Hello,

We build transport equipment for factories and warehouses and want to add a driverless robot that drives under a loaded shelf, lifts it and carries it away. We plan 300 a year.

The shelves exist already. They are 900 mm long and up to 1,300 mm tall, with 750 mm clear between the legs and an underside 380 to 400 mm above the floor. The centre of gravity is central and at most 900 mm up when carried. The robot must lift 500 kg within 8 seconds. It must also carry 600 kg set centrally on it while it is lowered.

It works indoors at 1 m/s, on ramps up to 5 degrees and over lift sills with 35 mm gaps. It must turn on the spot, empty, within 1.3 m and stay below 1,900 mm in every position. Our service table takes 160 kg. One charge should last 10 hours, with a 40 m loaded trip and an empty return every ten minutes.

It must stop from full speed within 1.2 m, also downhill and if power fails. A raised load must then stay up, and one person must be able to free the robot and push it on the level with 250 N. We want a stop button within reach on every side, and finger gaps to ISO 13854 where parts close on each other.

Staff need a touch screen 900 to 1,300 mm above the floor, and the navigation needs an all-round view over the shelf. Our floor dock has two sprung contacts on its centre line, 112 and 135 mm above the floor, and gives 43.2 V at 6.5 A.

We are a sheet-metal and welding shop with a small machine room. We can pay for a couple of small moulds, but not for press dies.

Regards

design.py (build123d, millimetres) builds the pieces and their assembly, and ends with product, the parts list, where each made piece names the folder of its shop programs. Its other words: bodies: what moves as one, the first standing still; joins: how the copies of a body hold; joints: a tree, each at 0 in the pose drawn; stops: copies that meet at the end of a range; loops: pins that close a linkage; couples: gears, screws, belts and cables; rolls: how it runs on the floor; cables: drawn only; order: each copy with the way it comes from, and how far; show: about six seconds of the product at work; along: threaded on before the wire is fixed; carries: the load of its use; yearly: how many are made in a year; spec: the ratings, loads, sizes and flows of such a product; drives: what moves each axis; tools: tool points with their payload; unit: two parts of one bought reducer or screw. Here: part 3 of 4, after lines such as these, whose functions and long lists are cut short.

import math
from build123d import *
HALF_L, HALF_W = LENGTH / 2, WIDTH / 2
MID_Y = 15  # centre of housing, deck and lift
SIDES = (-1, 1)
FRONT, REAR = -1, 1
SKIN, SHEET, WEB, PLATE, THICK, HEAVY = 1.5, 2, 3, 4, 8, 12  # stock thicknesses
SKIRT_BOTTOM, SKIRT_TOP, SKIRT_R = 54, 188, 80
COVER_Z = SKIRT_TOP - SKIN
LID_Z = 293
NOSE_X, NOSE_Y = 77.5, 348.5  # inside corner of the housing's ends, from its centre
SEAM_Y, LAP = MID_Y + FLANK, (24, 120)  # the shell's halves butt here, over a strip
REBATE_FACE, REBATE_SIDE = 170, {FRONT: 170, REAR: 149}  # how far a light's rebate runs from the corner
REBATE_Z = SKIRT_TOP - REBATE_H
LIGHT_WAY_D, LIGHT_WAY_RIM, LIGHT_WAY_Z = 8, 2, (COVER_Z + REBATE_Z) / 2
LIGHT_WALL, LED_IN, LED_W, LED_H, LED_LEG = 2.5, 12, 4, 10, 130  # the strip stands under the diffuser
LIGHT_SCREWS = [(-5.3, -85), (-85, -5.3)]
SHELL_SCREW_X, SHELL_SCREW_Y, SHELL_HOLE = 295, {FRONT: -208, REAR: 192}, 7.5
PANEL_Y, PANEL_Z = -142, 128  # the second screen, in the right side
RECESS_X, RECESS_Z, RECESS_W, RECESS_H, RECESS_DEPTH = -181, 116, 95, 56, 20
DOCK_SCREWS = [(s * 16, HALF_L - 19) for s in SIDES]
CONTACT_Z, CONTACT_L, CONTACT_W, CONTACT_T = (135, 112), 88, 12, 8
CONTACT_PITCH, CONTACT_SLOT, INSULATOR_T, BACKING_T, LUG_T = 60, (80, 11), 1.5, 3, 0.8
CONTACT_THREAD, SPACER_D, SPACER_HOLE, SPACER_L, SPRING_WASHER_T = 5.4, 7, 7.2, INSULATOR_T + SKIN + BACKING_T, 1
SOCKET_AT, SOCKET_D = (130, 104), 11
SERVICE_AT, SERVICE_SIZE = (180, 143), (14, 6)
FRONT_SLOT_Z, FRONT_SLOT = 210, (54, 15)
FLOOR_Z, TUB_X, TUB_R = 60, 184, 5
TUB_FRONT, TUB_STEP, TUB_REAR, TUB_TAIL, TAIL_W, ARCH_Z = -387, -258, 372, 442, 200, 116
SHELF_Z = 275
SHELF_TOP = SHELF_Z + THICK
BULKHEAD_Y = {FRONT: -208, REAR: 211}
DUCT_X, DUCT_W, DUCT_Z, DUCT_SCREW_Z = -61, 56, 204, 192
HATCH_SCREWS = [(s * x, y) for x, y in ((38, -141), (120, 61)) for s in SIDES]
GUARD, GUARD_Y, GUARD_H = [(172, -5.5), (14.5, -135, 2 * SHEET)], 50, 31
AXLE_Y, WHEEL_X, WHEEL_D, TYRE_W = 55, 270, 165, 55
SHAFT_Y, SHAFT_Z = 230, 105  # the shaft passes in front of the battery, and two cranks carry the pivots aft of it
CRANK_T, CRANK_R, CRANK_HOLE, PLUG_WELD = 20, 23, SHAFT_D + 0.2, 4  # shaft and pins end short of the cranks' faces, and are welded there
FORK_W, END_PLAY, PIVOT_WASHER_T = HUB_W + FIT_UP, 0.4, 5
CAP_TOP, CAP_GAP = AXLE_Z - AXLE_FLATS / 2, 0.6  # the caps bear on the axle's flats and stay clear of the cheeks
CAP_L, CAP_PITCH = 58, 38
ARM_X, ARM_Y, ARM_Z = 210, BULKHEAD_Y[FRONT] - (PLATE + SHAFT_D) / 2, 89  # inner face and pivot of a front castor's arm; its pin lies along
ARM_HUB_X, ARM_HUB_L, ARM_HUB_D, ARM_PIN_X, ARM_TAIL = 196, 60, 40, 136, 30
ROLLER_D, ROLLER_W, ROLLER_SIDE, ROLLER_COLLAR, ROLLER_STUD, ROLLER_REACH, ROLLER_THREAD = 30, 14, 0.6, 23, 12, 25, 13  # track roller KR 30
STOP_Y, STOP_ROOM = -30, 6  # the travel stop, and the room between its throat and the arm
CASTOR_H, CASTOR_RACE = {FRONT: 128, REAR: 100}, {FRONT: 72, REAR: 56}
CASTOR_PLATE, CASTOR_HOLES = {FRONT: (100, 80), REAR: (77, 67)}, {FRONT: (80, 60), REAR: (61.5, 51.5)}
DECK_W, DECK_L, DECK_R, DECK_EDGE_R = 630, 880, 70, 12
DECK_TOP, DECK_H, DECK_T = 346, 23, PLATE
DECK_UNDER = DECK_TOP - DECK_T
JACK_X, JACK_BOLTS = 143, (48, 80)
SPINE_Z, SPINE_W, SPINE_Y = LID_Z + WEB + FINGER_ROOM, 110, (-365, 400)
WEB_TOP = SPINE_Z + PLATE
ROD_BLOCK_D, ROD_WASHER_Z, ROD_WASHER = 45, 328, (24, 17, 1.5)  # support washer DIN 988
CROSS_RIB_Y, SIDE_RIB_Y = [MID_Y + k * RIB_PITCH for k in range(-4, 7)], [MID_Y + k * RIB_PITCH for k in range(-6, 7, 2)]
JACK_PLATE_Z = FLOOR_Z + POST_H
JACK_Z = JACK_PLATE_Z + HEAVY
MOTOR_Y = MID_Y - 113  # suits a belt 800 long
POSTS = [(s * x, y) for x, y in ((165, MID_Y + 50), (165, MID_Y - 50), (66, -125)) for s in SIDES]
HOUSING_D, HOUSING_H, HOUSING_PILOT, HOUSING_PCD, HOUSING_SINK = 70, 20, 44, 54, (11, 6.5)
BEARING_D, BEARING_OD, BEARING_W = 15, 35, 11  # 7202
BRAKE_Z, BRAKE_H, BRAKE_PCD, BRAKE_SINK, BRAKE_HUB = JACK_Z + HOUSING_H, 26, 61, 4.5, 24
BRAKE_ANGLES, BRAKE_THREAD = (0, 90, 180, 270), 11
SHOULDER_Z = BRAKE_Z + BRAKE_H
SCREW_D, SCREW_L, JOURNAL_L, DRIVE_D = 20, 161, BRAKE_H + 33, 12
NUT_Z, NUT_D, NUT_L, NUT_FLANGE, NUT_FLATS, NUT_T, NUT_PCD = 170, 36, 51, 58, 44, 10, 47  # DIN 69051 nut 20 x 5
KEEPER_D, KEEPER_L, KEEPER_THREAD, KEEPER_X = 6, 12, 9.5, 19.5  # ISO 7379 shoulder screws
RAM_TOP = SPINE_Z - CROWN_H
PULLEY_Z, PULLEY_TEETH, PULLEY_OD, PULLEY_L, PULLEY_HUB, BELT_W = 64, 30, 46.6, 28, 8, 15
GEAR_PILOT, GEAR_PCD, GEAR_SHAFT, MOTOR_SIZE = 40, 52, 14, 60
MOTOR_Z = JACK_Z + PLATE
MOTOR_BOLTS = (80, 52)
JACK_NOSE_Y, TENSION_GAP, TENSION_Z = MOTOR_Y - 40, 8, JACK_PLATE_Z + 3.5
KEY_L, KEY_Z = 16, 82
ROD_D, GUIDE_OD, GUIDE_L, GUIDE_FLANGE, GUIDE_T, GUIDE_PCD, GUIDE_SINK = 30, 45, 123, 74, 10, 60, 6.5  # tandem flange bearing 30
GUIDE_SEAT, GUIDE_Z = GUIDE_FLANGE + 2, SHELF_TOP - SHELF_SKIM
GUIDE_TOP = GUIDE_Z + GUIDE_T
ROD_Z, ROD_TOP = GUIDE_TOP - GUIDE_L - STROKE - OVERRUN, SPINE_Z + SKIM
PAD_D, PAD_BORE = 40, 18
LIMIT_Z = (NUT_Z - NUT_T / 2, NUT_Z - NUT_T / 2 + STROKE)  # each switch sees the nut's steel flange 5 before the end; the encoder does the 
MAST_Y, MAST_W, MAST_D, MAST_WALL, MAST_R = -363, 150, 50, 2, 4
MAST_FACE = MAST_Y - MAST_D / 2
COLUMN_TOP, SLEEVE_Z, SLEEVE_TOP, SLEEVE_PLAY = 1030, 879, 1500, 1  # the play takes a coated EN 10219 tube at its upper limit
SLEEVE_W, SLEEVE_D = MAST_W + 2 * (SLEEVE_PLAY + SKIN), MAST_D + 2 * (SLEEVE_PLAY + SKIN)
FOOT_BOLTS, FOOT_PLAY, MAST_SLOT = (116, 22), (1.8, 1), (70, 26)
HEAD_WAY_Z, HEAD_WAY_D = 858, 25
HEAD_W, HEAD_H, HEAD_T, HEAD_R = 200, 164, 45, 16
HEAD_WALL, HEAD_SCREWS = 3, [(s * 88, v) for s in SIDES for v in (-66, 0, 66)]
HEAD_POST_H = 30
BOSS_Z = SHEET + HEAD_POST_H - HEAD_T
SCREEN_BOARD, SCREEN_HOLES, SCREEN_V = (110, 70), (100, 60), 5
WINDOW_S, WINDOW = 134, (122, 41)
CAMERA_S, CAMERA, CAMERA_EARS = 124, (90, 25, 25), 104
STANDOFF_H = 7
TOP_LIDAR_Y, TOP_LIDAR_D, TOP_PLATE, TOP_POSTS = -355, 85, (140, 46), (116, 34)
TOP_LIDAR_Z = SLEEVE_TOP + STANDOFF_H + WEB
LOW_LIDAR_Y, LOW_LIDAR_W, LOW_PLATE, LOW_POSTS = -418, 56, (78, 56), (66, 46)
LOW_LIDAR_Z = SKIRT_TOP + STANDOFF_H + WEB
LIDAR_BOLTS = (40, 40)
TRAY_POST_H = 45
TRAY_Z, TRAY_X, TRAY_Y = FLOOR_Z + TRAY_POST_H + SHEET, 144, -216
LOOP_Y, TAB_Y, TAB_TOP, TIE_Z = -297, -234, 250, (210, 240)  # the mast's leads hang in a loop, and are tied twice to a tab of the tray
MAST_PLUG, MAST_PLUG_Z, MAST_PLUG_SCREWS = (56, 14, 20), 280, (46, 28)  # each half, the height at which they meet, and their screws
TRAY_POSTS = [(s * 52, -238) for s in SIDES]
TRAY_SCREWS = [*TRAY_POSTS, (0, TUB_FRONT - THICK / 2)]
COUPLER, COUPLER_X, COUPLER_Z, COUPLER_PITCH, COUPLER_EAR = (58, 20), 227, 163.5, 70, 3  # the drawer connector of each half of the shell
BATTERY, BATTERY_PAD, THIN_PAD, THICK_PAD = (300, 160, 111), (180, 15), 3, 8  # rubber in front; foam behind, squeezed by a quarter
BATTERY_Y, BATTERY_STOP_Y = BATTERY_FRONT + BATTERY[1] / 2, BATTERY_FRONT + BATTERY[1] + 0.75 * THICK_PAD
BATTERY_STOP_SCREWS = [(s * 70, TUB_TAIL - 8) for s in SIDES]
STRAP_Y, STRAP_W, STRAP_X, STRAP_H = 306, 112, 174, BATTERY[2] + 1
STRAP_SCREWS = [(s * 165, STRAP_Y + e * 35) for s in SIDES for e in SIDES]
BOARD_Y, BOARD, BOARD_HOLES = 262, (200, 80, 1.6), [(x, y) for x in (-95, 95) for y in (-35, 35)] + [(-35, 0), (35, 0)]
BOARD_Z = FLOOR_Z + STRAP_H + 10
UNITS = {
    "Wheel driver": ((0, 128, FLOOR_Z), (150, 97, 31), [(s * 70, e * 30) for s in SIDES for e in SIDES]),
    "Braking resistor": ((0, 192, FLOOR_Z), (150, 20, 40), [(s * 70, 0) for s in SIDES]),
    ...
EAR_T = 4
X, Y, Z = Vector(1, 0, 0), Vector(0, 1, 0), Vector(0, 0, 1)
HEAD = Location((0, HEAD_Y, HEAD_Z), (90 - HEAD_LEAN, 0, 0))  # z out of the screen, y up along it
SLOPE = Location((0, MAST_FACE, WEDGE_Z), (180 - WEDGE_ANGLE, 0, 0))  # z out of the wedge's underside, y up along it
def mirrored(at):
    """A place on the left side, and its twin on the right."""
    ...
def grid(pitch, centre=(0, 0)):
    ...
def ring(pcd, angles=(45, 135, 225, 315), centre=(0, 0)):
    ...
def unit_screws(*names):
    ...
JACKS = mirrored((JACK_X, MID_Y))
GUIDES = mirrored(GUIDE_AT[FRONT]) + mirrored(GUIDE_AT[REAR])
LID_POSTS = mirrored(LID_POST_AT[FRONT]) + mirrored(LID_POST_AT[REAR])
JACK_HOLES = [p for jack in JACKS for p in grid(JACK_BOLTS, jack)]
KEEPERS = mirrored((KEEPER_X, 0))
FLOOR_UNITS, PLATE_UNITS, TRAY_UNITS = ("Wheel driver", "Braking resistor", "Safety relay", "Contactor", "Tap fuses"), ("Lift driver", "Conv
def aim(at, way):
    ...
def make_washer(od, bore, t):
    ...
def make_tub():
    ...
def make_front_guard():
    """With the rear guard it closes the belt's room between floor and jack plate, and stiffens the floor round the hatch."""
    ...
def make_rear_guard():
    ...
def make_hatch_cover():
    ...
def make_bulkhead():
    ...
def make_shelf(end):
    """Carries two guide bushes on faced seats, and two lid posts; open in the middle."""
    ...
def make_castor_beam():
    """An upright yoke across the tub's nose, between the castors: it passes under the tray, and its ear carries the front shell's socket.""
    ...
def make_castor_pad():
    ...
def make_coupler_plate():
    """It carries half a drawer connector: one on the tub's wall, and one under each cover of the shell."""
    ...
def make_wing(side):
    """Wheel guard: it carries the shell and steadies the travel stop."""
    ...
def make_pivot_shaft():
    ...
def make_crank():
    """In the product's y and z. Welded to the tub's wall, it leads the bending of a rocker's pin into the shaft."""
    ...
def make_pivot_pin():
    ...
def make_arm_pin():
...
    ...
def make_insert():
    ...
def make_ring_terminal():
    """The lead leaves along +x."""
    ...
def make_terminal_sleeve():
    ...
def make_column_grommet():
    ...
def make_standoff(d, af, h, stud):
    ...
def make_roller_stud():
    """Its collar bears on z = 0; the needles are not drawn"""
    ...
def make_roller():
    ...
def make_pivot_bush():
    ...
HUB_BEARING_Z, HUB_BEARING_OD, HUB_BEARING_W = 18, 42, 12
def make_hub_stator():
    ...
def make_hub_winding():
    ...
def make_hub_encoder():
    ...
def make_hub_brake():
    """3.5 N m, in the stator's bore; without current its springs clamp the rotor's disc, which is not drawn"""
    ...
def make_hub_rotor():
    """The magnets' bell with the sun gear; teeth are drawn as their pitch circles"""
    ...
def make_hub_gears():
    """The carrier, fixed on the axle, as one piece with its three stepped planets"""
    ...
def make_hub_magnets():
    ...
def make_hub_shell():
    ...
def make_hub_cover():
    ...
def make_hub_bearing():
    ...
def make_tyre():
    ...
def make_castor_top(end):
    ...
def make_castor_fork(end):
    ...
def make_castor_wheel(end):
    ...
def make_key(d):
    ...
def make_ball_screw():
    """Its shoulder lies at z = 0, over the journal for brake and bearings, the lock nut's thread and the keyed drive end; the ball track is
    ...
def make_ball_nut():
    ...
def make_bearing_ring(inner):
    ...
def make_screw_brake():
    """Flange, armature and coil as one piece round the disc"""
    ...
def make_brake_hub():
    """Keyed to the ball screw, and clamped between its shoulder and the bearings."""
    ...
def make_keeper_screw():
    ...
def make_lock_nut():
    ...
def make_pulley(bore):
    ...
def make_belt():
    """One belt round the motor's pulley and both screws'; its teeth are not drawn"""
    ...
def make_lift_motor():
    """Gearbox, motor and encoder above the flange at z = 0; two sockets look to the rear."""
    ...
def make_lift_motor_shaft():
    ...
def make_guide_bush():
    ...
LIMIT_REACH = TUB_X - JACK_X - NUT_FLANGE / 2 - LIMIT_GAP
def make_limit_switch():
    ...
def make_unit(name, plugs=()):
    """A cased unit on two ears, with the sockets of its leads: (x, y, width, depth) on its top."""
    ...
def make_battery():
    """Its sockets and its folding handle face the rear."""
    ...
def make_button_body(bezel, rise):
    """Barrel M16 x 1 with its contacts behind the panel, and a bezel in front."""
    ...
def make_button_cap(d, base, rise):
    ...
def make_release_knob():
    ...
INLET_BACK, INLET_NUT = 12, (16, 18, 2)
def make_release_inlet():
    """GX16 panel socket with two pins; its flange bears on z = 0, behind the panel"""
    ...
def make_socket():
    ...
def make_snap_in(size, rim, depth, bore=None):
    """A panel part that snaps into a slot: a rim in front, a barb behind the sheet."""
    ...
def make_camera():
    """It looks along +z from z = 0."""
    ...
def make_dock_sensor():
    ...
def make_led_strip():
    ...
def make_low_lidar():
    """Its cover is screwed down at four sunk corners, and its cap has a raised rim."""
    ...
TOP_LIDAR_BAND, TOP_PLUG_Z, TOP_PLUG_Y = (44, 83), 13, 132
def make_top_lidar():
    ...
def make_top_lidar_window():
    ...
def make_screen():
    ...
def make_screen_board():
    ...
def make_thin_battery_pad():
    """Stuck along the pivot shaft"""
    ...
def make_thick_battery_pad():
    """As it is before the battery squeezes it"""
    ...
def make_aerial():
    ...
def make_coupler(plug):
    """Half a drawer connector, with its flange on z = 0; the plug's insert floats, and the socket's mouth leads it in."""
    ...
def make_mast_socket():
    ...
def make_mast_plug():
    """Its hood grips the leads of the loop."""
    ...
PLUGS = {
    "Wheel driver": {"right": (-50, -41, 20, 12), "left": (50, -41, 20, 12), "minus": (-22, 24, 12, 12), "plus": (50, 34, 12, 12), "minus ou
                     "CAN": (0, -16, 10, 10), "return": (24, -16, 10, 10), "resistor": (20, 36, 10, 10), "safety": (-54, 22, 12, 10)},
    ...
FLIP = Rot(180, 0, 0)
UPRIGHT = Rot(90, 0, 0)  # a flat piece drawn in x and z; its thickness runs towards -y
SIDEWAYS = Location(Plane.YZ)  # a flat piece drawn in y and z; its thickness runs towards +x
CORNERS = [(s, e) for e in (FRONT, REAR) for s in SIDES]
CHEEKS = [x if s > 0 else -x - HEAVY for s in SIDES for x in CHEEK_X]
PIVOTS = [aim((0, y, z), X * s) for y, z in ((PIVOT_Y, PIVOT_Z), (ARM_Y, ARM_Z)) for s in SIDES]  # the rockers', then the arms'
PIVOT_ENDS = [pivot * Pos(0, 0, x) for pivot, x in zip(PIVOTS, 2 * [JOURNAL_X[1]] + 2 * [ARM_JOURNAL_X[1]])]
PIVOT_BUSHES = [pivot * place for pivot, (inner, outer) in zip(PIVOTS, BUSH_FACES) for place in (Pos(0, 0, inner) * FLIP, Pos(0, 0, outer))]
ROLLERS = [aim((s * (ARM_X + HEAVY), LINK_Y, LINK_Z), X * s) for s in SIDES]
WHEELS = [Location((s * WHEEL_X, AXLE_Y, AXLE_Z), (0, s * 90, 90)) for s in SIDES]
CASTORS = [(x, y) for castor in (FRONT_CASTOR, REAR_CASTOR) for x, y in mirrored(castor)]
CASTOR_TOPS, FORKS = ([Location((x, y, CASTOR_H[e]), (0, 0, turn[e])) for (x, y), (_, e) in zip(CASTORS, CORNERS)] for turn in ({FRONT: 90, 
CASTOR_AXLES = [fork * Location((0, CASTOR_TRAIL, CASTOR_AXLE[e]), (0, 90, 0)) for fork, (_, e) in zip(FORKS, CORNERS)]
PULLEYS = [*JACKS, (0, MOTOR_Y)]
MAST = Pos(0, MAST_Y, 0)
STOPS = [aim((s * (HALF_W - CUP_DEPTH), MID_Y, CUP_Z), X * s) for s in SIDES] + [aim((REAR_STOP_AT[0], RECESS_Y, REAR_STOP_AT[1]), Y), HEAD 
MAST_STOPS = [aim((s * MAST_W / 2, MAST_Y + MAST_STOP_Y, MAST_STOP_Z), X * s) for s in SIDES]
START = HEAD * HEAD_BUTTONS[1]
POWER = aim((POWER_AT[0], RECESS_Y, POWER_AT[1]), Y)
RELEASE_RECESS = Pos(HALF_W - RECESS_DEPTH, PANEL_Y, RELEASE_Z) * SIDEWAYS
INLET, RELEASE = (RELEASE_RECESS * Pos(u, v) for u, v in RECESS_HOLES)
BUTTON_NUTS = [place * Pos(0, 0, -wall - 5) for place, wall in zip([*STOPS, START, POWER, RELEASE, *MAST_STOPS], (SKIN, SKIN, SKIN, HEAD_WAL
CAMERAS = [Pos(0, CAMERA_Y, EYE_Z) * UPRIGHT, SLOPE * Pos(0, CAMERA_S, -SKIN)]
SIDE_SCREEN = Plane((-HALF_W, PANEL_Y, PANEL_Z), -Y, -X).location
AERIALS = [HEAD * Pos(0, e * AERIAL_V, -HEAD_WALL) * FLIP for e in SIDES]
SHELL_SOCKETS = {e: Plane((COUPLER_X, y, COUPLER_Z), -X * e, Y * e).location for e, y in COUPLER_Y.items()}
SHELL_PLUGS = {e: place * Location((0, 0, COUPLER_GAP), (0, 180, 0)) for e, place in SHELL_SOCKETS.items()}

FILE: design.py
LIGHTS = [Location((s * HALF_W, e * HALF_L, REBATE_Z), (0, 0, {(1, 1): 0, (-1, 1): 90, (-1, -1): 180, (1, -1): 270}[s, e])) for s, e in CORNERS]


def rebate(s, e, z):
    return Location((s * HALF_W, e * HALF_L, z), (90 - 90 * e, 90 - 90 * s, 0))


def rear_face(x, z, out=0):
    return Location((x, HALF_L + out, z), (-90, 0, 0))


def down(spots, z):
    """Screws that go in from above."""
    return [Pos(x, y, z) for x, y in spots]


def up(spots, z):
    return [Pos(x, y, z) * FLIP for x, y in spots]


PAD_Z = FLOOR_Z + TUB_R + 1 + BATTERY_PAD[1] / 2
SHELL_HOLES = [(s * SHELL_SCREW_X, SHELL_SCREW_Y[e]) for s, e in CORNERS]
DUCT_HOLES = [aim((DUCT_X + s * 16, y + e * PLATE / 2, DUCT_SCREW_Z), Y * e) for e, y in BULKHEAD_Y.items() for s in SIDES]
CONTACT_HOLES = [rear_face(s * CONTACT_PITCH / 2, z, -SKIN - BACKING_T) * FLIP * Rot(0, 0, 90 - 90 * s) for z in CONTACT_Z for s in SIDES]
LUGS = CONTACT_HOLES[1::2]
NUT_STRIPS, SHIMS = ([MAST * Plane((at[0], at[1], 0), way.cross(Z), -way).location for at, way in sleeve_screws(out)[:3]] for out in (-MAST_WALL, SLEEVE_PLAY))
HEAD_POSTS = [HEAD * p for p in up(HEAD_SCREWS, BOSS_Z)]
MAST_PLUG_HOLES = [aim((x, LOOP_Y - MAST_PLUG[1] / 2, z), -Y) for x, z in grid(MAST_PLUG_SCREWS, (0, MAST_PLUG_Z))]

# Screws in metal threads, but for the contacts', go in with medium thread locker; it is not drawn
SCREWS = {
    "Front castor screw": ("ISO4762 M8x12", up([p for c in CASTORS[:2] for p in grid(CASTOR_HOLES[FRONT][::-1], c)], CASTOR_H[FRONT] - PLATE)),
    "Rear castor screw": ("ISO4762 M8x12", up([p for c in CASTORS[2:] for p in grid(CASTOR_HOLES[REAR], c)], CASTOR_H[REAR] - PLATE)),
    "Axle cap screw": ("ISO4762 M6x20", up([(x + HEAVY / 2, AXLE_Y + e * CAP_PITCH / 2) for x in CHEEKS for e in SIDES], CAP_TOP - HEAVY)),
    "Pivot screw": ("ISO10642 M8x20", [end * Pos(0, 0, PIVOT_WASHER_T) for end in PIVOT_ENDS]),
    "Post screw": ("ISO4762 M8x25", down(POSTS, JACK_Z)),
    "Housing screw": ("ISO4762 M6x25", down([p for jack in JACKS for p in ring(HOUSING_PCD, centre=jack)], BRAKE_Z - HOUSING_SINK[1])),
    "Brake screw": ("ISO4762 M4x30", down([p for jack in JACKS for p in ring(BRAKE_PCD, BRAKE_ANGLES, jack)], SHOULDER_Z - BRAKE_SINK)),
    "Ball nut screw": ("ISO4762 M6x20", up([p for jack in JACKS for p in ring(NUT_PCD, centre=jack)], NUT_Z - NUT_T)),
    "Gearbox screw": ("ISO4762 M5x12", up(ring(GEAR_PCD, centre=(0, MOTOR_Y)), JACK_Z)),
    "Tension screw": ("ISO4762 M5x16", down(grid(MOTOR_BOLTS, (0, MOTOR_Y)), MOTOR_Z)),
    "Jacking screw": ("ISO4762 M5x20", [aim((0, JACK_NOSE_Y - 20, TENSION_Z), -Y)]),
    "Pulley screw": ("ISO4026 M5x8", [aim((x, y + d / 2 + 8, PULLEY_Z + PULLEY_L - PULLEY_HUB / 2), Y) for (x, y), d in zip(PULLEYS, (DRIVE_D, DRIVE_D, GEAR_SHAFT))]),
    "Guide bush screw": ("ISO4762 M6x10", down([p for guide in GUIDES for p in ring(GUIDE_PCD, centre=guide)], GUIDE_TOP - GUIDE_SINK)),
    "Stop washer screw": ("ISO7380 M8x16", up(GUIDES, ROD_Z - PLATE)),
    "Deck screw": ("ISO7380 M8x16", down(JACK_HOLES, WEB_TOP + HEAVY)),
    "Rod screw": ("ISO4762 M16x70", down(GUIDES, ROD_WASHER_Z + ROD_WASHER[2])),  # class 10.9, at 230 N m: 77 to 100 kN
    "Hatch screw": ("ISO7380 M4x6", up(HATCH_SCREWS, FLOOR_Z - PLATE - SHEET)),
    "Floor unit screw": ("ISO4762 M4x8", down(unit_screws(*FLOOR_UNITS), FLOOR_Z + EAR_T)),
    "Plate unit screw": ("ISO4762 M4x12", down(unit_screws(*PLATE_UNITS), JACK_Z + EAR_T)),
    "Tray unit screw": ("ISO4762 M4x8", down(unit_screws(*TRAY_UNITS), TRAY_Z + EAR_T)),
    "Tray screw": ("ISO4762 M4x8", down(TRAY_SCREWS, TRAY_Z)),
    "Duct screw": ("ISO7380 M4x8", DUCT_HOLES),
    "Strap screw": ("ISO4762 M4x6", down(STRAP_SCREWS, FLOOR_Z + SHEET)),
    "Battery stop screw": ("ISO4762 M4x6", down(BATTERY_STOP_SCREWS, FLOOR_Z + SHEET)),
    "Coupler screw": ("ISO4762 M3x8", [half * p for half in (*SHELL_SOCKETS.values(), *SHELL_PLUGS.values()) for p in down(mirrored((COUPLER_PITCH / 2, 0)), COUPLER_EAR)]),
    "Mast socket screw": ("ISO4762 M3x20", MAST_PLUG_HOLES[1::2]),
    "Mast plug screw": ("ISO4762 M3x20", MAST_PLUG_HOLES[::2]),
    "Power board screw": ("ISO7380 M3x8", down([(x, y + BOARD_Y) for x, y in BOARD_HOLES], BOARD_Z + BOARD[2])),
    "Camera screw": ("ISO7380 M3x6", [CAMERAS[0] * p for p in up(mirrored((CAMERA_EARS / 2, 0)), -4 - SHEET)] + [CAMERAS[1] * p for p in down(mirrored((CAMERA_EARS / 2, 0)), 2 * SKIN)]),
    "Shell screw": ("ISO7380 M6x10", down(SHELL_HOLES, SKIRT_TOP)),
    "Diffuser screw": ("TAPPING 2.9x9.5", [light * p for light in LIGHTS for p in up(LIGHT_SCREWS, -SKIN)]),

    "Contact screw": ("ISO4762 M4x12", [hole * Pos(0, 0, LUG_T + SPRING_WASHER_T) for hole in CONTACT_HOLES]),
    "Dock sensor screw": ("ISO7380 M3x6", up(DOCK_SCREWS, REBATE_Z - SKIN)),
    "Lidar screw": ("ISO7380 M3x8", up(grid(LIDAR_BOLTS, (0, LOW_LIDAR_Y)), LOW_LIDAR_Z - WEB) + up(grid(LIDAR_BOLTS, (0, TOP_LIDAR_Y)), TOP_LIDAR_Z - WEB)),
    "Lidar plate screw": ("ISO7380 M3x8", down(grid(LOW_POSTS, (0, LOW_LIDAR_Y)), LOW_LIDAR_Z) + down(grid(TOP_POSTS, (0, MAST_Y)), TOP_LIDAR_Z)),
    "Lid screw": ("ISO7380 M5x8", down(LID_POSTS, LID_Z + WEB)),
    "Mast screw": ("ISO4762 M8x25", up(grid(FOOT_BOLTS, (0, MAST_Y)), DECK_UNDER - THICK)),
    "Sleeve screw": ("ISO7380 M4x8", [MAST * aim(at, way) for at, way in sleeve_screws(SLEEVE_PLAY + SKIN)]),
    "Screen board screw": ("ISO7380 M3x8", [HEAD * p for p in down(grid(SCREEN_HOLES, (0, SCREEN_V)), 11.6 - HEAD_T)]),
    "Head screw": ("ISO7380 M3x6", [HEAD * p for p in up(HEAD_SCREWS, -HEAD_T)]),
}


def each(places, piece):
    return [place * piece for place in places]


def screws(name):
    return each(SCREWS[name][1], make_screw(SCREWS[name][0]))


def unit(name):
    return Pos(UNITS[name][0]) * make_unit(name, PLUGS[name].values())


if __name__ == "__main__":
    assembly = Compound(children=[
        Location() * make_tub(),  # Tub-1
        *each([Pos(0, y + PLATE / 2, 0) * UPRIGHT for y in BULKHEAD_Y.values()], make_bulkhead()),  # Bulkhead
        Pos(0, 0, FLOOR_Z) * make_front_guard(),  # Front guard-1
        Pos(0, GUARD_Y + SHEET, FLOOR_Z) * UPRIGHT * make_rear_guard(),  # Rear guard-1
        Pos(0, 0, FLOOR_Z - PLATE - SHEET) * make_hatch_cover(),  # Hatch cover-1
        Pos(0, 0, SHELF_Z) * make_shelf(FRONT),  # Front shelf-1
        Pos(0, 0, SHELF_Z) * make_shelf(REAR),  # Rear shelf-1
        Pos(0, TUB_FRONT, 0) * UPRIGHT * make_castor_beam(),  # Castor beam-1
        *each(down(CASTORS[:2], CASTOR_H[FRONT]), make_castor_pad()),  # Castor pad
        *each([half * Pos(0, 0, -WEB) for half in (*SHELL_PLUGS.values(), SHELL_SOCKETS[REAR])], make_coupler_plate()),  # Coupler plate
        *each(SHELL_SOCKETS.values(), make_coupler(False)),  # Shell socket
        *each(SHELL_PLUGS.values(), make_coupler(True)),  # Shell plug
        Location() * make_wing(-1),  # Right wing-1
        Location() * make_wing(1),  # Left wing-1
        *each(up(SHELL_HOLES, COVER_Z - PLATE), make_clinch_nut(6)),  # Frame clinch nut
        aim((0, SHAFT_Y, SHAFT_Z), X) * make_pivot_shaft(),  # Pivot shaft-1
        *each([Pos(x, 0, 0) * SIDEWAYS for x in (-TUB_X - CRANK_T, TUB_X)], make_crank()),  # Crank
        *each(PIVOTS[:2], make_pivot_pin()),  # Pivot pin
        *each(PIVOTS[2:], make_arm_pin()),  # Arm pin
        *each([Location((0, STOP_Y, 0), (90, 90 - 90 * s, 0)) for s in SIDES], make_travel_stop()),  # Travel stop
        *each([Pos(x, 0, 0) * SIDEWAYS for x in (-ARM_X - HEAVY, ARM_X)], make_arm()),  # Arm
        *each([pivot * Pos(0, 0, ARM_HUB_X) for pivot in PIVOTS[2:]], make_arm_hub()),  # Arm hub
        *each(ROLLERS, make_roller_stud()),  # Roller stud
        *each(ROLLERS, make_roller()),  # Roller
        *each([roller * Pos(0, 0, -HEAVY) * FLIP for roller in ROLLERS], make_nut(ROLLER_STUD, 18, 6)),  # Roller nut
        *each([Pos(x, 0, 0) * SIDEWAYS for x in CHEEKS], make_cheek()),  # Cheek
        *each([Location((x, y, CASTOR_H[REAR] + THICK / 2), (0, 180 * (x < 0), 0)) for x, y in CASTORS[2:]], make_castor_plate()),  # Castor plate
        *each(PIVOT_BUSHES, make_pivot_bush()),  # Pivot bush
        *each(PIVOT_ENDS, make_pivot_washer()),  # Pivot washer
        *each(down([(x + HEAVY / 2, AXLE_Y) for x in CHEEKS], CAP_TOP - HEAVY), make_axle_cap()),  # Axle cap
        *each(WHEELS, make_hub_stator()),  # Hub motor stator
        *each(WHEELS, make_hub_winding()),  # Hub motor winding
        *each(WHEELS, make_hub_encoder()),  # Hub motor encoder
        *each(WHEELS, make_hub_brake()),  # Hub motor brake
        *each(WHEELS, make_hub_gears()),  # Hub motor gears
        *each(WHEELS, make_hub_rotor()),  # Hub motor rotor
        *each(WHEELS, make_hub_shell()),  # Hub motor shell
        *each(WHEELS, make_hub_magnets()),  # Hub motor magnets
        *each(WHEELS, make_hub_cover()),  # Hub motor cover
        *each([wheel * Pos(0, 0, z) for wheel in WHEELS for z in (HUB_BEARING_Z, -HUB_BEARING_Z - HUB_BEARING_W)], make_hub_bearing()),  # Hub motor bearing
        *each(WHEELS, make_tyre()),  # Hub motor tyre
        *each(CASTOR_TOPS[:2], make_castor_top(FRONT)),  # Front castor top
        *each(FORKS[:2], make_castor_fork(FRONT)),  # Front castor fork
        *each(CASTOR_AXLES[:2], make_castor_wheel(FRONT)),  # Front castor wheel
        *each(CASTOR_TOPS[2:], make_castor_top(REAR)),  # Castor top
        *each(FORKS[2:], make_castor_fork(REAR)),  # Castor fork
        *each(CASTOR_AXLES[2:], make_castor_wheel(REAR)),  # Castor wheel
        Pos(0, 0, JACK_PLATE_Z) * make_jack_plate(),  # Jack plate-1
        *each(down(POSTS, FLOOR_Z), make_post()),  # Post
        *each(down(JACKS, JACK_Z), make_bearing_housing()),  # Bearing housing
        *each(down(JACKS, BRAKE_Z), make_screw_brake()),  # Screw brake
        *each(down(JACKS, BRAKE_Z), make_brake_hub()),  # Screw brake hub
        *each(down(JACKS, BRAKE_Z + BRAKE_H / 2), make_key(BEARING_D)),  # Brake key
        *each([Pos(x, y, BRAKE_Z - k * BEARING_W) for x, y in JACKS for k in (2, 1)], make_bearing_ring(False)),  # Screw bearing outer ring
        *each([Pos(x, y, BRAKE_Z - k * BEARING_W) for x, y in JACKS for k in (2, 1)], make_bearing_ring(True)),  # Screw bearing inner ring
        *each(down(JACKS, SHOULDER_Z), make_ball_screw()),  # Ball screw
        *each(down(JACKS, NUT_Z), make_ball_nut()),  # Ball nut
        *each(down(JACKS, BRAKE_Z - 2 * BEARING_W), make_lock_nut()),  # Lock nut
        *each(down(JACKS, KEY_Z), make_key(DRIVE_D)),  # Screw key
        *each(down(JACKS, PULLEY_Z), make_pulley(DRIVE_D)),  # Screw pulley
        Pos(0, MOTOR_Y, JACK_Z) * make_motor_plate(),  # Motor plate-1
        aim((0, JACK_NOSE_Y - TENSION_GAP - PLATE, TENSION_Z), -Y) * make_nut(5, 8, 4.7),  # Jacking nut-1
        Pos(0, MOTOR_Y, MOTOR_Z) * make_lift_motor(),  # Lift motor-1
        Pos(0, MOTOR_Y, MOTOR_Z) * make_lift_motor_shaft(),  # Lift motor shaft-1
        Pos(0, MOTOR_Y, KEY_Z) * make_key(GEAR_SHAFT),  # Motor key-1
        Pos(0, MOTOR_Y, PULLEY_Z) * make_pulley(GEAR_SHAFT),  # Motor pulley-1
        Pos(0, 0, PULLEY_Z + 2.5) * make_belt(),  # Belt-1
        *each(down(JACKS, NUT_Z), make_ram()),  # Ram
        *each(down(JACKS, RAM_TOP), make_crown()),  # Crown
        *each(down(JACKS, SPINE_Z), make_ram_cap()),  # Ram cap
        *each(down([(x + u, y) for x, y in JACKS for u, _ in KEEPERS], RAM_TOP), make_keeper_screw()),  # Ram cap screw
        *each(down(GUIDES, GUIDE_Z), make_guide_bush()),  # Guide bush
        *each(down(GUIDES, ROD_Z), make_guide_rod()),  # Guide rod
        *each(down(GUIDES, ROD_Z - PLATE), make_stop_washer()),  # Stop washer
        *each(down(GUIDES, FLOOR_Z), make_washer(PAD_D, PAD_BORE, ROD_Z - PLATE - FLOOR_Z)),  # Rest pad
        *each([aim((-TUB_X, MID_Y, z), -X) for z in LIMIT_Z], make_limit_switch()),  # Limit switch
        *each([aim((-TUB_X, MID_Y, z), -X) for z in LIMIT_Z], make_nut(12, 17, 4)),  # Limit switch nut
        Pos(0, MID_Y, DECK_TOP) * make_deck_plate(),  # Deck plate-1
        *each([Location((s * (DECK_W / 2 - DECK_R), MID_Y + e * (DECK_L / 2 - DECK_R), DECK_TOP), (0, 0, math.degrees(math.atan2(-s, e)))) for s, e in CORNERS], make_deck_corner()),  # Deck corner
        Pos(-JACK_X, 0, SPINE_Z) * make_spine(-1),  # Right spine-1
        Pos(JACK_X, 0, SPINE_Z) * make_spine(1),  # Left spine-1
        *each(down(GUIDES, SPINE_Z), make_rod_block()),  # Rod block
        *each(down(GUIDES, ROD_WASHER_Z), make_washer(*ROD_WASHER)),  # Rod washer
        *each(down(JACKS, WEB_TOP), make_jack_block()),  # Jack block
        Pos(0, LOOP_Y + MAST_PLUG[1] / 2 + WEB, DECK_UNDER) * UPRIGHT * make_lead_tongue(),  # Lead tongue-1
        Pos(0, LOOP_Y, MAST_PLUG_Z) * make_mast_socket(),  # Mast socket-1
        Pos(0, LOOP_Y, MAST_PLUG_Z) * make_mast_plug(),  # Mast plug-1
        *each([Pos(0, y, DECK_UNDER) * UPRIGHT for y in CROSS_RIB_Y], make_cross_rib()),  # Cross rib
        *each([Location((s * (JACK_X + SPINE_W / 2), y, DECK_UNDER), (90, 90 - 90 * s, 0)) for s in SIDES for y in SIDE_RIB_Y], make_side_rib()),  # Side rib
        Pos(0, MAST_Y, DECK_UNDER - THICK) * make_doubler(),  # Doubler-1
        Location() * make_skirt(FRONT),  # Front skirt-1
        Location() * make_skirt(REAR),  # Rear skirt-1
        *each([Pos(s * (HALF_W - 1.5 * SKIN), SEAM_Y, (SKIRT_BOTTOM + COVER_Z) / 2) * SIDEWAYS for s in SIDES], make_lap_strip()),  # Lap strip
        Pos(0, 0, COVER_Z) * make_cover(FRONT),  # Front cover-1
        *each(up(grid(LOW_POSTS, (0, LOW_LIDAR_Y)), COVER_Z), make_clinch_nut(3)),  # Cover clinch nut
        Pos(0, 0, COVER_Z) * make_cover(REAR),  # Rear cover-1
        Location() * make_housing_wall(FRONT),  # Front housing wall-1
        Location() * make_housing_wall(REAR),  # Rear housing wall-1
        *each([rebate(s, FRONT, LIGHT_WAY_Z) for s in SIDES], make_rebate_wall(FRONT)),  # Front rebate wall
        *each([rebate(s, REAR, LIGHT_WAY_Z) for s in SIDES], make_rebate_wall(REAR)),  # Rear rebate wall
        *each([rebate(s, FRONT, REBATE_Z - SKIN / 2) for s in SIDES], make_rebate_floor(FRONT)),  # Front rebate floor
        *each([rebate(s, REAR, REBATE_Z - SKIN / 2) for s in SIDES], make_rebate_floor(REAR)),  # Rear rebate floor
        Pos(0, HALF_L - SKIN, SKIRT_TOP) * make_hood(),  # Hood-1
        Location() * make_dock_bracket(),  # Dock bracket-1
        *each([rear_face(RECESS_X, RECESS_Z, -RECESS_DEPTH), RELEASE_RECESS], make_recess()),  # Recess
        *each(STOPS[:2], make_cup_wall()),  # Cup wall
        *each([stop * Pos(0, 0, -SKIN) for stop in STOPS[:2]], make_cup_floor()),  # Cup floor
        Pos(SKIN - HALF_W, PANEL_Y, PANEL_Z) * SIDEWAYS * make_panel_frame(),  # Panel frame-1
        *each([aim((s * (HALF_W - LED_IN), e * (HALF_L - REBATE_SIDE[e]), LIGHT_WAY_Z), Y * e) for s, e in CORNERS], make_snap_in((LIGHT_WAY_D, LIGHT_WAY_D), LIGHT_WAY_RIM, 4, 4)),  # Light grommet
        *each(LIGHTS, make_diffuser()),  # Diffuser
        *each(LIGHTS, make_led_strip()),  # LED strip
        *each([rear_face(0, z, INSULATOR_T) for z in CONTACT_Z], make_contact()),  # Contact
        *each([rear_face(0, z) for z in CONTACT_Z], make_insulator()),  # Insulator
        rear_face(0, sum(CONTACT_Z) / 2, -SKIN - BACKING_T) * make_contact_backing(),  # Contact backing-1
        *each(LUGS, make_ring_terminal()),  # Ring terminal
        *each(LUGS, make_terminal_sleeve()),  # Terminal sleeve
        *each(CONTACT_HOLES[::2], make_washer(9, LUG_HOLE, LUG_T)),  # Contact washer
        *each([hole * Pos(0, 0, -SPACER_L) for hole in CONTACT_HOLES], make_washer(SPACER_D, LUG_HOLE, SPACER_L)),  # Contact spacer
        *each([hole * Pos(0, 0, LUG_T) for hole in CONTACT_HOLES], make_washer(9, LUG_HOLE, SPRING_WASHER_T)),  # Conical washer
        Pos(0, 0, REBATE_Z) * make_dock_sensor(),  # Dock sensor-1
        rear_face(*SOCKET_AT) * make_socket(),  # Charging socket-1
        rear_face(*SOCKET_AT, -SKIN - 3) * make_nut(SOCKET_D, 14, 3),  # Socket nut-1
        rear_face(*SERVICE_AT) * make_snap_in(SERVICE_SIZE, 1, 18),  # Service socket-1
        Pos(0, MID_Y - NOSE_Y - SKIN, FRONT_SLOT_Z) * UPRIGHT * make_snap_in(FRONT_SLOT, 2, 4, 6),  # Grommet-1
        *each([*STOPS, *MAST_STOPS], make_button_body(20, 3)),  # Stop button body
        *each([*STOPS, *MAST_STOPS], make_button_cap(34, 3, 15)),  # Stop button head
        START * make_button_body(20, 3),  # Start button body-1
        START * make_button_cap(30, 3, 12),  # Start button cap-1
        POWER * make_button_body(22, 3),  # Power button-1
        RELEASE * make_button_body(20, 3),  # Release switch-1
        RELEASE * make_release_knob(),  # Release knob-1
        INLET * Pos(0, 0, -SKIN) * make_release_inlet(),  # Release inlet-1
        INLET * make_nut(*INLET_NUT),  # Inlet nut-1
        *each(BUTTON_NUTS, make_nut(16, 19, 5)),  # Button nut
        *each(down(LID_POSTS, SHELF_TOP), make_standoff(5, 8, LID_Z - SHELF_TOP, 7)),  # Lid post
        Pos(0, 0, LID_Z) * make_lid(),  # Lid-1
        *each(down(grid(LOW_POSTS, (0, LOW_LIDAR_Y)), SKIRT_TOP) + down(grid(TOP_POSTS, (0, MAST_Y)), SLEEVE_TOP), make_standoff(3, 5.5, STANDOFF_H, 4)),  # Lidar standoff
        Pos(0, LOW_LIDAR_Y, LOW_LIDAR_Z - WEB) * make_low_lidar_plate(),  # Low lidar plate-1
        Pos(0, LOW_LIDAR_Y, LOW_LIDAR_Z) * make_low_lidar(),  # Low lidar-1
        MAST * make_column(),  # Column-1
        *each(NUT_STRIPS, make_nut_strip()),  # Nut strip
        *each(SHIMS, make_shim()),  # Shim
        aim((0, MAST_FACE + MAST_WALL, HEAD_WAY_Z), Y) * make_column_grommet(),  # Column grommet-1
        Pos(0, MAST_Y, DECK_TOP) * make_mast_foot(),  # Mast foot-1
        MAST * make_sleeve(),  # Sleeve-1
        Pos(0, MAST_Y + SLEEVE_D / 2, 0) * UPRIGHT * make_sleeve_back(),  # Sleeve back-1
        Pos(0, MAST_Y, SLEEVE_TOP - WEB) * make_sleeve_cap(),  # Sleeve cap-1
        Pos(0, MAST_Y, TOP_LIDAR_Z - WEB) * make_top_lidar_plate(),  # Top lidar plate-1
        Pos(0, TOP_LIDAR_Y, TOP_LIDAR_Z) * make_top_lidar(),  # Top lidar-1
        Pos(0, TOP_LIDAR_Y, TOP_LIDAR_Z + TOP_LIDAR_BAND[0]) * make_top_lidar_window(),  # Top lidar window-1
        SLOPE * make_wedge(),  # Wedge-1
        Location() * make_wedge_back(),  # Wedge back-1
        SLOPE * Pos(0, WINDOW_S, 0) * make_camera_window(),  # Camera window-1
        *each(CAMERAS, make_camera()),  # Depth camera
        HEAD * Pos(0, 0, -HEAD_T) * make_head_plate(),  # Head plate-1
        HEAD * make_head_shell(),  # Head shell-1
        *each(HEAD_POSTS, make_insert()),  # Head insert
        *each(HEAD_POSTS, make_standoff(3, 5.5, HEAD_POST_H, 5)),  # Head post
        *each([HEAD, SIDE_SCREEN], make_screen()),  # Touch screen
        *each(AERIALS, make_aerial()),  # Aerial
        HEAD * Pos(0, SCREEN_V, 10 - HEAD_T) * make_screen_board(),  # Screen board-1
        *each(down([(x, y + BOARD_Y) for x, y in BOARD_HOLES], BOARD_Z - 10) + [HEAD * p for p in down(grid(SCREEN_HOLES, (0, SCREEN_V)), -HEAD_T)], make_washer(4.2, 3, 10)),  # Board standoff
        Location() * make_tray(),  # Tray-1
        *each(down(TRAY_POSTS, FLOOR_Z), make_standoff(4, 7, TRAY_POST_H, 6)),  # Tray post
        Pos(DUCT_X, 0, 0) * make_duct(),  # Duct-1
        *each(up(unit_screws(*TRAY_UNITS), TRAY_Z - SHEET) + [hole * Pos(0, 0, -PLATE - SHEET) * FLIP for hole in DUCT_HOLES], make_clinch_nut(4)),  # Tray clinch nut
        Pos(0, BATTERY_Y, FLOOR_Z) * make_battery(),  # Battery-1
        Pos(0, SHAFT_Y, SHAFT_Z) * SIDEWAYS * make_thin_battery_pad(),  # Thin battery pad-1
        Pos(0, BATTERY_STOP_Y, PAD_Z) * UPRIGHT * make_thick_battery_pad(),  # Thick battery pad-1
        Pos(0, 0, FLOOR_Z) * make_battery_stop(),  # Battery stop-1
        Pos(0, STRAP_Y, FLOOR_Z) * make_battery_strap(),  # Battery strap-1
        Pos(0, BOARD_Y, BOARD_Z) * make_power_board(),  # Power board-1
        unit("Wheel driver"),  # Wheel driver-1
        unit("Breaker"),  # Breaker-1
        *each(down(unit_screws("Breaker"), FLOOR_Z + STRAP_H), make_clinch_stud(4, 12)),  # Breaker stud
        *each(down(unit_screws("Breaker"), FLOOR_Z + STRAP_H + SHEET + EAR_T), make_nut(4, 7, 3.2)),  # Breaker nut
        unit("Safety relay"),  # Safety relay-1
        unit("Braking resistor"),  # Braking resistor-1
        unit("Contactor"),  # Contactor-1
        unit("Tap fuses"),  # Tap fuses-1
        unit("Lift driver"),  # Lift driver-1
        unit("Converter"),  # Converter-1
        unit("Computer"),  # Computer-1
        unit("Network switch"),  # Network switch-1
        unit("Speaker"),  # Speaker-1
        *screws("Front castor screw"),  # Front castor screw
        *screws("Rear castor screw"),  # Rear castor screw
        *screws("Axle cap screw"),  # Axle cap screw
        *screws("Pivot screw"),  # Pivot screw
        *screws("Post screw"),  # Post screw
        *screws("Housing screw"),  # Housing screw
        *screws("Ball nut screw"),  # Ball nut screw
        *screws("Brake screw"),  # Brake screw
        *screws("Jacking screw"),  # Jacking screw
        *screws("Gearbox screw"),  # Gearbox screw
        *screws("Tension screw"),  # Tension screw
        *screws("Pulley screw"),  # Pulley screw
        *screws("Guide bush screw"),  # Guide bush screw
        *screws("Stop washer screw"),  # Stop washer screw
        *screws("Deck screw"),  # Deck screw
        *screws("Rod screw"),  # Rod screw
        *screws("Hatch screw"),  # Hatch screw
        *screws("Floor unit screw"),  # Floor unit screw
        *screws("Plate unit screw"),  # Plate unit screw
        *screws("Tray unit screw"),  # Tray unit screw
        *screws("Tray screw"),  # Tray screw
        *screws("Duct screw"),  # Duct screw
        *screws("Strap screw"),  # Strap screw
        *screws("Battery stop screw"),  # Battery stop screw
        *screws("Coupler screw"),  # Coupler screw
        *screws("Mast socket screw"),  # Mast socket screw
        *screws("Mast plug screw"),  # Mast plug screw
        *screws("Power board screw"),  # Power board screw
        *screws("Camera screw"),  # Camera screw
        *screws("Shell screw"),  # Shell screw
        *screws("Diffuser screw"),  # Diffuser screw
        *screws("Contact screw"),  # Contact screw
        *screws("Dock sensor screw"),  # Dock sensor screw
        *screws("Lidar screw"),  # Lidar screw
        *screws("Lidar plate screw"),  # Lidar plate screw
        *screws("Lid screw"),  # Lid screw
        *screws("Mast screw"),  # Mast screw
        *screws("Sleeve screw"),  # Sleeve screw
        *screws("Screen board screw"),  # Screen board screw
        *screws("Head screw"),  # Head screw
    ])


# ---- The product

WHITE, BLACK, GREY, ZINC = "#f2f2f2 paint", "#1e1e1e paint", "dark grey paint", "zinc steel"
S235, S355, DC01, ALU, ALU_SHEET = "mild steel S235", "structural steel S355", "steel DC01", "aluminium 6061-T6", "aluminium 5052-H32"

MADE = {
    (S235, GREY): ["Tub", "Bulkhead", "Front guard", "Rear guard", "Post", "Coupler plate", "Right wing", "Left wing"],
    (S355, GREY): ["Front shelf", "Rear shelf", "Pivot shaft", "Crank", "Pivot pin", "Arm pin", "Travel stop", "Castor beam"],
    (S355, BLACK): ["Cheek", "Castor plate", "Arm", "Arm hub", "Castor pad", "Deck plate", "Rod block", "Jack block", "Doubler"],
    (S355, ZINC): ["Axle cap", "Stop washer"],
    (S235, ZINC): ["Motor plate"],
    ("wear steel 450 HB", "blackened steel"): ["Ram cap"],
    ("alloy steel 42CrMo4", "blackened steel"): ["Crown"],
    ("free-cutting steel 11SMnPb30", ZINC): ["Pivot washer"],
    (ALU, "aluminium"): ["Jack plate", "Bearing housing", "Ram"],
    ("hardened shaft steel", "bright steel"): ["Guide rod"],
    (S235, BLACK): ["Right spine", "Left spine", "Deck corner", "Cross rib", "Side rib", "Lead tongue"],
    (DC01, WHITE): ["Front skirt", "Rear skirt", "Lap strip", "Front cover", "Rear cover", "Front housing wall", "Rear housing wall", "Front rebate wall", "Rear rebate wall", "Front rebate floor",
                    "Rear rebate floor", "Hood", "Dock bracket", "Recess", "Cup floor", "Panel frame", "Sleeve", "Sleeve back", "Sleeve cap", "Wedge", "Wedge back", "Head plate"],
    (S235, WHITE): ["Cup wall", "Column", "Nut strip", "Mast foot"],
    (ALU_SHEET, BLACK): ["Lid"],
    (ALU_SHEET, WHITE): ["Low lidar plate", "Top lidar plate"],
    ("galvanised steel DX51D", ZINC): ["Tray", "Duct", "Battery strap", "Battery stop", "Hatch cover", "Shim"],
    ("acrylic", "black plastic"): ["Camera window"],
    ("PC", "#b4eaff plastic"): ["Diffuser"],
    ("brass C360", "nickel"): ["Contact"],
    ("acetal (POM)", "light grey plastic"): ["Insulator", "Contact backing"],
    ("ABS", "#f2f2f2 plastic"): ["Head shell"],
    ("FR4", "green"): ["Power board"],
}


def thread(d, start, end, male=False, pitch=None):
    return {"male": male, "d": d, "pitch": pitch or PITCH[d], "from": list(start), "to": list(end)}


def tapped(d, spots, z0, z1):
    return [thread(d, (x, y, z0), (x, y, z1)) for x, y in spots]


def bought(name, material, finish, grams, *threads):
    return {"bought": name, "material": material, "finish": finish, "grams": grams, **({"threads": list(threads)} if threads else {})}


def stud(d, length, pitch=None):
    return thread(d, (0, 0, 0), (0, 0, -length), True, pitch)


def nut(d, length, pitch=None):
    return thread(d, (0, 0, 0), (0, 0, length), False, pitch)


HUB_MOTOR = "hub servo motor 165 x 55, 48 V 500 W, planetary gearbox 12:1, 35 N m, spring-applied brake 42 N m 24 V 12 W, 1024-line encoder, IP65"
CASTOR = "heavy swivel castor, top plate 77 x 67, 75 x 32 polyurethane, 250 kg"
LARGE_CASTOR = "heavy swivel castor, top plate 100 x 80, 100 x 40 polyurethane, 400 kg"
SCREW_BRAKE = "spring-applied servo brake 4 N m, 24 V 11 W, bore 15, 70 x 26"
BALL_SCREW = "ball screw and nut 20 x 5, thread 161 long, 15.2 kN"
BEARING = "angular contact ball bearing 7202 B, 15 x 35 x 11"
LIFT_MOTOR = "servo motor 48 V 400 W with encoder and planetary gearbox 10:1"
TOP_LIDAR = "lidar 60 m, 360 degrees, 24 V 6 W, Ethernet"
STOP = "emergency stop button 16 mm, 34 mm low head, twist release, 2 NC"
TERMINAL = "crimp ring terminal M4, blue, 1.5-2.5 mm2"
START_BUTTON = "push button 16 mm, 30 mm green cap, 2 NO"
RELEASE_SWITCH = "selector switch 16 mm, 3 positions, left maintained, right spring return, 2 NO + 2 NC, 24 V 3 A"
ROLLER = "stud track roller KR 30, needle bearing, cylindrical, sealed, 30 x 14, M12 x 1.5"
BOUGHT = {
    "Pivot bush": bought("flanged composite bush 25 x 28 x 11.5, flange 35", "mild steel strip with sintered bronze and PTFE lining", "tin-plated steel", 14),
    "Roller stud": bought(ROLLER, "bearing steel", "bright steel", 58, thread(ROLLER_STUD, (0, 0, -ROLLER_REACH), (0, 0, ROLLER_THREAD - ROLLER_REACH), True, 1.5)),
    "Roller": bought(ROLLER, "bearing steel", "bright steel", 30),
    "Roller nut": {"bought": "ISO4035 M12x1.5"},
    "Hub motor stator": bought(HUB_MOTOR, "steel", "grey steel", 800),
    "Hub motor winding": bought(HUB_MOTOR, "copper", "copper", 330),
    "Hub motor encoder": bought(HUB_MOTOR, "FR4", "green plastic", 10),
    "Hub motor shell": bought(HUB_MOTOR, "steel", "black paint", 1600),
    "Hub motor brake": bought(HUB_MOTOR, "steel", "blackened steel", 540),
    "Hub motor gears": bought(HUB_MOTOR, "steel", "bright steel", 430),
    "Hub motor rotor": bought(HUB_MOTOR, "steel", "grey steel", 440),
    "Hub motor magnets": bought(HUB_MOTOR, "steel", "nickel", 95),
    "Hub motor cover": bought(HUB_MOTOR, "aluminium", "black paint", 230),
    "Hub motor bearing": bought(HUB_MOTOR, "bearing steel", "bright steel", 70),
    "Hub motor tyre": bought(HUB_MOTOR, "polyurethane", "black rubber", 380),
    "Front castor top": bought(LARGE_CASTOR, "steel", ZINC, 420),
    "Front castor fork": bought(LARGE_CASTOR, "steel", "black paint", 520),
    "Front castor wheel": bought(LARGE_CASTOR, "polyurethane", "black rubber", 480),
    "Castor top": bought(CASTOR, "steel", ZINC, 300),
    "Castor fork": bought(CASTOR, "steel", "black paint", 380),
    "Castor wheel": bought(CASTOR, "polyurethane", "black rubber", 260),
    "Screw bearing outer ring": bought(BEARING, "bearing steel", "bright steel", 30),
    "Screw bearing inner ring": bought(BEARING, "bearing steel", "bright steel", 15),
    "Ball screw": bought(BALL_SCREW, "bearing steel", "bright steel", 465, thread(BEARING_D, (0, 0, -JOURNAL_L - 1), (0, 0, 1 - BRAKE_H - 2 * BEARING_W), True, 1)),
    "Ball nut": bought(BALL_SCREW, "bearing steel", "grey steel", 338),
    "Lock nut": bought("self-locking bearing nut M15 x 1", "steel", "blackened steel", 20, nut(BEARING_D, -9, 1)),
    "Screw key": bought("parallel key DIN 6885 A 4 x 4 x 16", "steel", "bright steel", 2),
    **{name: bought("parallel key DIN 6885 A 5 x 5 x 16", "steel", "bright steel", 3) for name in ("Motor key", "Brake key")},
    "Screw brake": bought(SCREW_BRAKE, "steel", "blackened steel", 520),
    "Screw brake hub": bought(SCREW_BRAKE, "steel", "bright steel", 70),
    "Ram cap screw": bought("shoulder screw ISO 7379, 6 x 12, M5", "steel", "blackened steel", 6, stud(5, KEEPER_THREAD)),
    "Jacking nut": {"bought": "ISO4032 M5"},
    "Breaker stud": {"bought": "STUD M4x12"},
    "Breaker nut": {"bought": "ISO4032 M4"},
    **{name: bought(f"timing pulley GT3 5M, 30 teeth, 15 mm belt, bore {d}, keyway", "aluminium", "aluminium", 95, thread(5, (0, d / 2, PULLEY_L - PULLEY_HUB / 2), (0, 16.5, PULLEY_L - PULLEY_HUB / 2)))
       for name, d in (("Screw pulley", DRIVE_D), ("Motor pulley", GEAR_SHAFT))},
    "Belt": bought("timing belt GT3 5M, 15 wide, endless, 800 long", "rubber", "black rubber", 50),
    "Lift motor": bought(LIFT_MOTOR, "aluminium", "black paint", 2050, *tapped(5, ring(GEAR_PCD), 0, 10)),
    "Lift motor shaft": bought(LIFT_MOTOR, "steel", "bright steel", 180),
    "Guide bush": bought("tandem flange plain bearing 30 x 45 x 123, two greased steel-backed PTFE liners, friction 0.12 at most", "aluminium with PTFE liners", "aluminium", 390),
    "Rod washer": bought("hardened support washer DIN 988, 17 x 24 x 1.5", "spring steel", "blackened steel", 2.6),
    "Rest pad": bought("self-adhesive polyurethane ring 40 x 18 x 4, 90 Shore A", "polyurethane", "black rubber", 5),
    "Limit switch": bought("inductive limit switch M12, 4 mm, 24 V", "brass", "nickel", 30, thread(12, (0, 0, -LIMIT_REACH), (0, 0, 26), True, 1)),
    "Limit switch nut": bought("lock nut M12 x 1", "brass", "nickel", 4, nut(12, 4, 1)),
    "Aerial": bought("self-adhesive Wi-Fi aerial 2.4 and 5 GHz", "ABS", "black plastic", 5),
    "LED strip": bought("side-bending LED strip 4 x 10, 24 V 2 W, self-adhesive", "silicone", "white plastic", 12),
    "Dock sensor": bought("infrared dock receiver 5 V", "ABS", "black plastic", 40, *tapped(3, DOCK_SCREWS, 0, 7)),
    "Charging socket": bought("DC panel socket 5.5 x 2.5, 48 V 10 A", "PA6", "black plastic", 6, stud(SOCKET_D, 10, 1)),
    "Socket nut": bought("panel nut M11 x 1", "brass", "nickel", 2, nut(SOCKET_D, 3, 1)),
    "Service socket": bought("snap-in USB-C panel socket", "PA6", "grey plastic", 4),
    "Grommet": bought("oval rubber grommet 54 x 15", "rubber", "black rubber", 4),
    "Column grommet": bought("rubber grommet for a 25 mm hole, 25 x 19, 2 mm panel", "rubber", "black rubber", 3),
    "Light grommet": bought("rubber grommet 8 x 4", "rubber", "black rubber", 0.4),
    "Shell socket": bought("drawer connector, socket half, 4 x 15 A for 1.5 mm2 and 48 screened signal contacts", "PBT-GF30", "black plastic", 35),
    "Shell plug": bought("drawer connector, plug half floating 2 mm, 4 x 15 A for 1.5 mm2 and 48 screened signal contacts", "PBT-GF30", "black plastic", 35),
    "Mast socket": bought("keyed connector, socket half, 36 screened contacts", "zinc", "nickel", 40),
    "Mast plug": bought("keyed connector, plug half with hood and cord grip, 36 screened contacts", "zinc", "nickel", 40),
    "Stop button body": bought(STOP, "PA6", "black plastic", 18, stud(16, 14, 1)),
    "Stop button head": bought(STOP, "PA6", "#e0202a plastic", 8),
    "Start button body": bought(START_BUTTON, "PA6", "black plastic", 15, stud(16, 14, 1)),
    "Start button cap": bought(START_BUTTON, "PA6", "#1fb83a plastic", 5),
    "Power button": bought("latching push switch 16 mm, stainless, 24 V 3 A", "stainless steel", "grey steel", 20, stud(16, 14, 1)),
    "Release switch": bought(RELEASE_SWITCH, "PA6", "black plastic", 18, stud(16, 14, 1)),
    "Release knob": bought(RELEASE_SWITCH, "PA6", "black plastic", 2),
    "Release inlet": bought("GX aviation connector, 16 mm panel socket, 2 pins, 125 V, 7 A", "zinc", "nickel", 12, thread(16, (0, 0, 0), (0, 0, 11.5), True, 1)),
    "Inlet nut": bought("thin panel nut M16 x 1", "brass", "nickel", 1.4, nut(16, INLET_NUT[2], 1)),
    "Button nut": bought("panel nut M16 x 1", "brass", "nickel", 4, nut(16, 5, 1)),
    "Lid post": bought("hexagon standoff M5 x 10, male and female", "steel", ZINC, 4, stud(5, 7), *tapped(5, [(0, 0)], 1, LID_Z - SHELF_TOP)),
    "Tray post": bought("hexagon standoff M4 x 45, male and female", "steel", ZINC, 15, stud(4, 6), *tapped(4, [(0, 0)], TRAY_POST_H - 8, TRAY_POST_H)),
    "Lidar standoff": bought("hexagon standoff M3 x 7, male and female", "brass", "nickel", 1.5, stud(3, 4), *tapped(3, [(0, 0)], 1, STANDOFF_H)),
    "Head post": bought("hexagon standoff M3 x 30, male and female", "brass", "nickel", 6, stud(3, 5), *tapped(3, [(0, 0)], HEAD_POST_H - 6, HEAD_POST_H)),
    "Head insert": {"bought": "INSERT M3x6"},
    "Frame clinch nut": {"bought": "CLINCH M6"},
    "Tray clinch nut": {"bought": "CLINCH M4"},
    "Cover clinch nut": {"bought": "CLINCH M3"},
    "Contact washer": {"bought": "ISO7089 M4"},
    "Contact spacer": bought("round brass spacer 7 x 4.3 x 6", "brass", "nickel", 1.2),  # lug, spacer and contact are clamped metal to metal
    "Conical washer": bought("conical washer DIN 6796, 4.3 x 9 x 1", "spring steel", ZINC, 0.4),
    "Ring terminal": bought(TERMINAL, "copper, tinned", "tin", 0.74),
    "Terminal sleeve": bought(TERMINAL, "pvc", "blue plastic", 0.09),
    "Board standoff": {"bought": "STANDOFF M3x10"},
    "Low lidar": bought("lidar 40 m, 270 degrees, 24 V 3 W, Ethernet", "aluminium", "#202020 plastic", 170, *tapped(3, grid(LIDAR_BOLTS), 0, 8)),
    "Top lidar": bought(TOP_LIDAR, "aluminium", "#202020 plastic", 650, *tapped(3, grid(LIDAR_BOLTS), 0, 8)),
    "Top lidar window": bought(TOP_LIDAR, "PC", "#f01e1e plastic", 40),
    "Depth camera": bought("depth camera 90 x 25 x 25, USB 5 V 2 W", "aluminium", "black plastic", 90, *tapped(3, mirrored((CAMERA_EARS / 2, 0)), -4, 0)),
    "Touch screen": bought("7 inch touch screen 1024 x 600 with adhesive cover glass, 3 W", "glass", "#262226 plastic", 230),
    "Screen board": bought("Android screen computer with Wi-Fi, 24 V 5 W", "FR4", "green plastic", 80),
    "Battery": bought("LiFePO4 battery 38.4 V 25 Ah with protection board, fuse, thermistor, on-off input and folding handle", "steel", "#2a5db0 paint", 9000),
    "Thin battery pad": bought("self-adhesive EPDM rubber strip 15 x 3", "rubber", "black rubber", 10),
    "Thick battery pad": bought("self-adhesive EPDM foam strip 15 x 8", "foam", "black rubber", 4),
    "Wheel driver": bought("two-channel servo driver 48 V, 2 x 20 A, 40 A peak, safe torque off, quick-stop input, two high-side brake outputs, braking chopper, CAN", "aluminium", "black paint", 450),
    "Lift driver": bought("servo driver 48 V 15 A, 30 A peak, safe torque off, quick-stop input, high-side brake output, dynamic braking without power, CAN", "aluminium", "black paint", 300),
    "Breaker": bought("DC circuit breaker 60 V with rotary main switch, 63 A and a 16 A branch", "PA6", "black plastic", 220),
    "Safety relay": bought("safety relay 24 V 3 W, PL e, two channels with cross-short detection, monitored reset, 2 instant and 4 off-delayed force-guided NO", "PA6", "yellow plastic", 330),
    "Braking resistor": bought("braking resistor 5 ohm 100 W, aluminium case", "aluminium", "aluminium", 230),
    "Contactor": bought("DC contactor 100 A with mirror contact, coil 24 V 3 W", "PA6", "black plastic", 220),
    "Tap fuses": bought("two-way fuse holder with two blade fuses 1 A 58 V, breaking 1000 A", "PA6", "black plastic", 40),
    "Converter": bought("DC converter 30-60 V to 24 V 10 A, fused", "aluminium", "aluminium", 300),
    "Computer": bought("fanless navigation computer 24 V 20 W with gyroscope", "aluminium", "dark grey paint", 900),
    "Network switch": bought("5-port Ethernet switch 24 V 3 W with power outputs", "steel", "dark grey paint", 250),
    "Speaker": bought("boxed loudspeaker 4 ohm 3 W", "ABS", "black plastic", 60),
    **{name: {"bought": size, **({"finish": "blackened steel"} if name in ("Shell screw", "Sleeve screw", "Camera screw", "Lid screw", "Deck screw", "Rod screw") else {})} for name, (size, _) in SCREWS.items()},
}


def copies(name, *numbers):
    """Copies of a piece by their numbers; all of a kind of screw if none is given."""
    return [f"{name}-{k}" for k in numbers or range(1, len(SCREWS[name][1]) + 1)]


def first(name, count):
    return copies(name, *range(1, count + 1))


def share(name, k, count):
    """The k-th set of count copies."""
    return copies(name, *range((k - 1) * count + 1, k * count + 1))


def ones(*names):
    return [f"{name}-1" for name in names]


def joined(how, piece, others):
    return [[other, piece, how] for other in others]


def put(what, way=Z, travel=None):
    return {"put": what, "from": list(way), "travel": travel or 60}


def group(name, steps, way, travel):
    return [{"group": name, "steps": steps}, put([f"@{name}"], way, travel)]


def hinge(name, on, at, axis, **more):
    return {"name": name, "type": "hinge", "on": on, "moves": name, "at": list(at), "axis": list(axis), **more}


HANDS = ((1, "right", -1), (2, "left", 1))
CASTOR_NAMES = [f"{end} {hand}" for end in ("front", "rear") for _, hand, _ in HANDS]
OUT, UP_FACE, OFF_SLOPE, UP_SLOPE = Plane(HEAD).z_dir, Plane(START).z_dir, Plane(SLOPE).z_dir, Plane(SLOPE).y_dir


def hub_fixed(k):
    return [f"Hub motor {part}-{k}" for part in ("stator", "winding", "encoder", "brake", "gears")]


def hub_rotor(k):
    return [f"Hub motor {part}-{k}" for part in ("rotor", "magnets")]


def hub_turning(k):
    return [f"Hub motor {part}-{k}" for part in ("shell", "cover", "tyre")] + share("Hub motor bearing", k, 2)


def castor(k):
    """Top, fork and wheel; the front pair comes first."""
    return [f"Front castor {part}-{k}" if k < 3 else f"Castor {part}-{k - 2}" for part in ("top", "fork", "wheel")]


def spine_blocks(k):
    return copies("Rod block", k, k + 2) + copies("Jack block", k)


DECK_RIBS = first("Cross rib", len(CROSS_RIB_Y)) + first("Side rib", 2 * len(SIDE_RIB_Y))
DECK_WELDMENT = ones("Deck plate", "Right spine", "Left spine", "Doubler", "Lead tongue") + first("Deck corner", 4) + DECK_RIBS
TRAY_NUTS, DUCT_NUTS = first("Tray clinch nut", 8), share("Tray clinch nut", 3, 4)
BODIES = {
    "frame": [],
    "deck": DECK_WELDMENT + [c for name, n in (("Rod block", 4), ("Rod washer", 4), ("Jack block", 2), ("Ram", 2), ("Crown", 2), ("Ram cap", 2), ("Ball nut", 2), ("Guide rod", 4), ("Stop washer", 4),
                                              ("Ram cap screw", 4), ("Nut strip", 3), ("Shim", 3), ("Aerial", 2), ("Head insert", 6), ("Head post", 6)) for c in first(name, n)]
    + [c for name in ("Ball nut", "Stop washer", "Deck", "Rod", "Mast", "Mast socket", "Mast plug", "Sleeve", "Screen board", "Head") for c in copies(f"{name} screw")]
    + ones("Column", "Column grommet", "Mast foot", "Sleeve", "Sleeve back", "Sleeve cap", "Top lidar plate", "Top lidar", "Top lidar window", "Wedge", "Wedge back", "Camera window", "Head plate", "Head shell",
           "Touch screen", "Screen board", "Start button body", "Start button cap", "Mast socket", "Mast plug")
    + ["Depth camera-2"] + copies("Stop button body", 4, 5, 6) + copies("Stop button head", 4, 5, 6) + copies("Button nut", 4, 5, 8, 9) + share("Camera screw", 2, 2) + copies("Board standoff", 7, 8, 9, 10)
    + [c for name in ("Lidar standoff", "Lidar screw", "Lidar plate screw") for c in share(name, 2, 4)],
    "lift motor": ones("Lift motor shaft", "Motor key", "Motor pulley") + ["Pulley screw-3"],
}
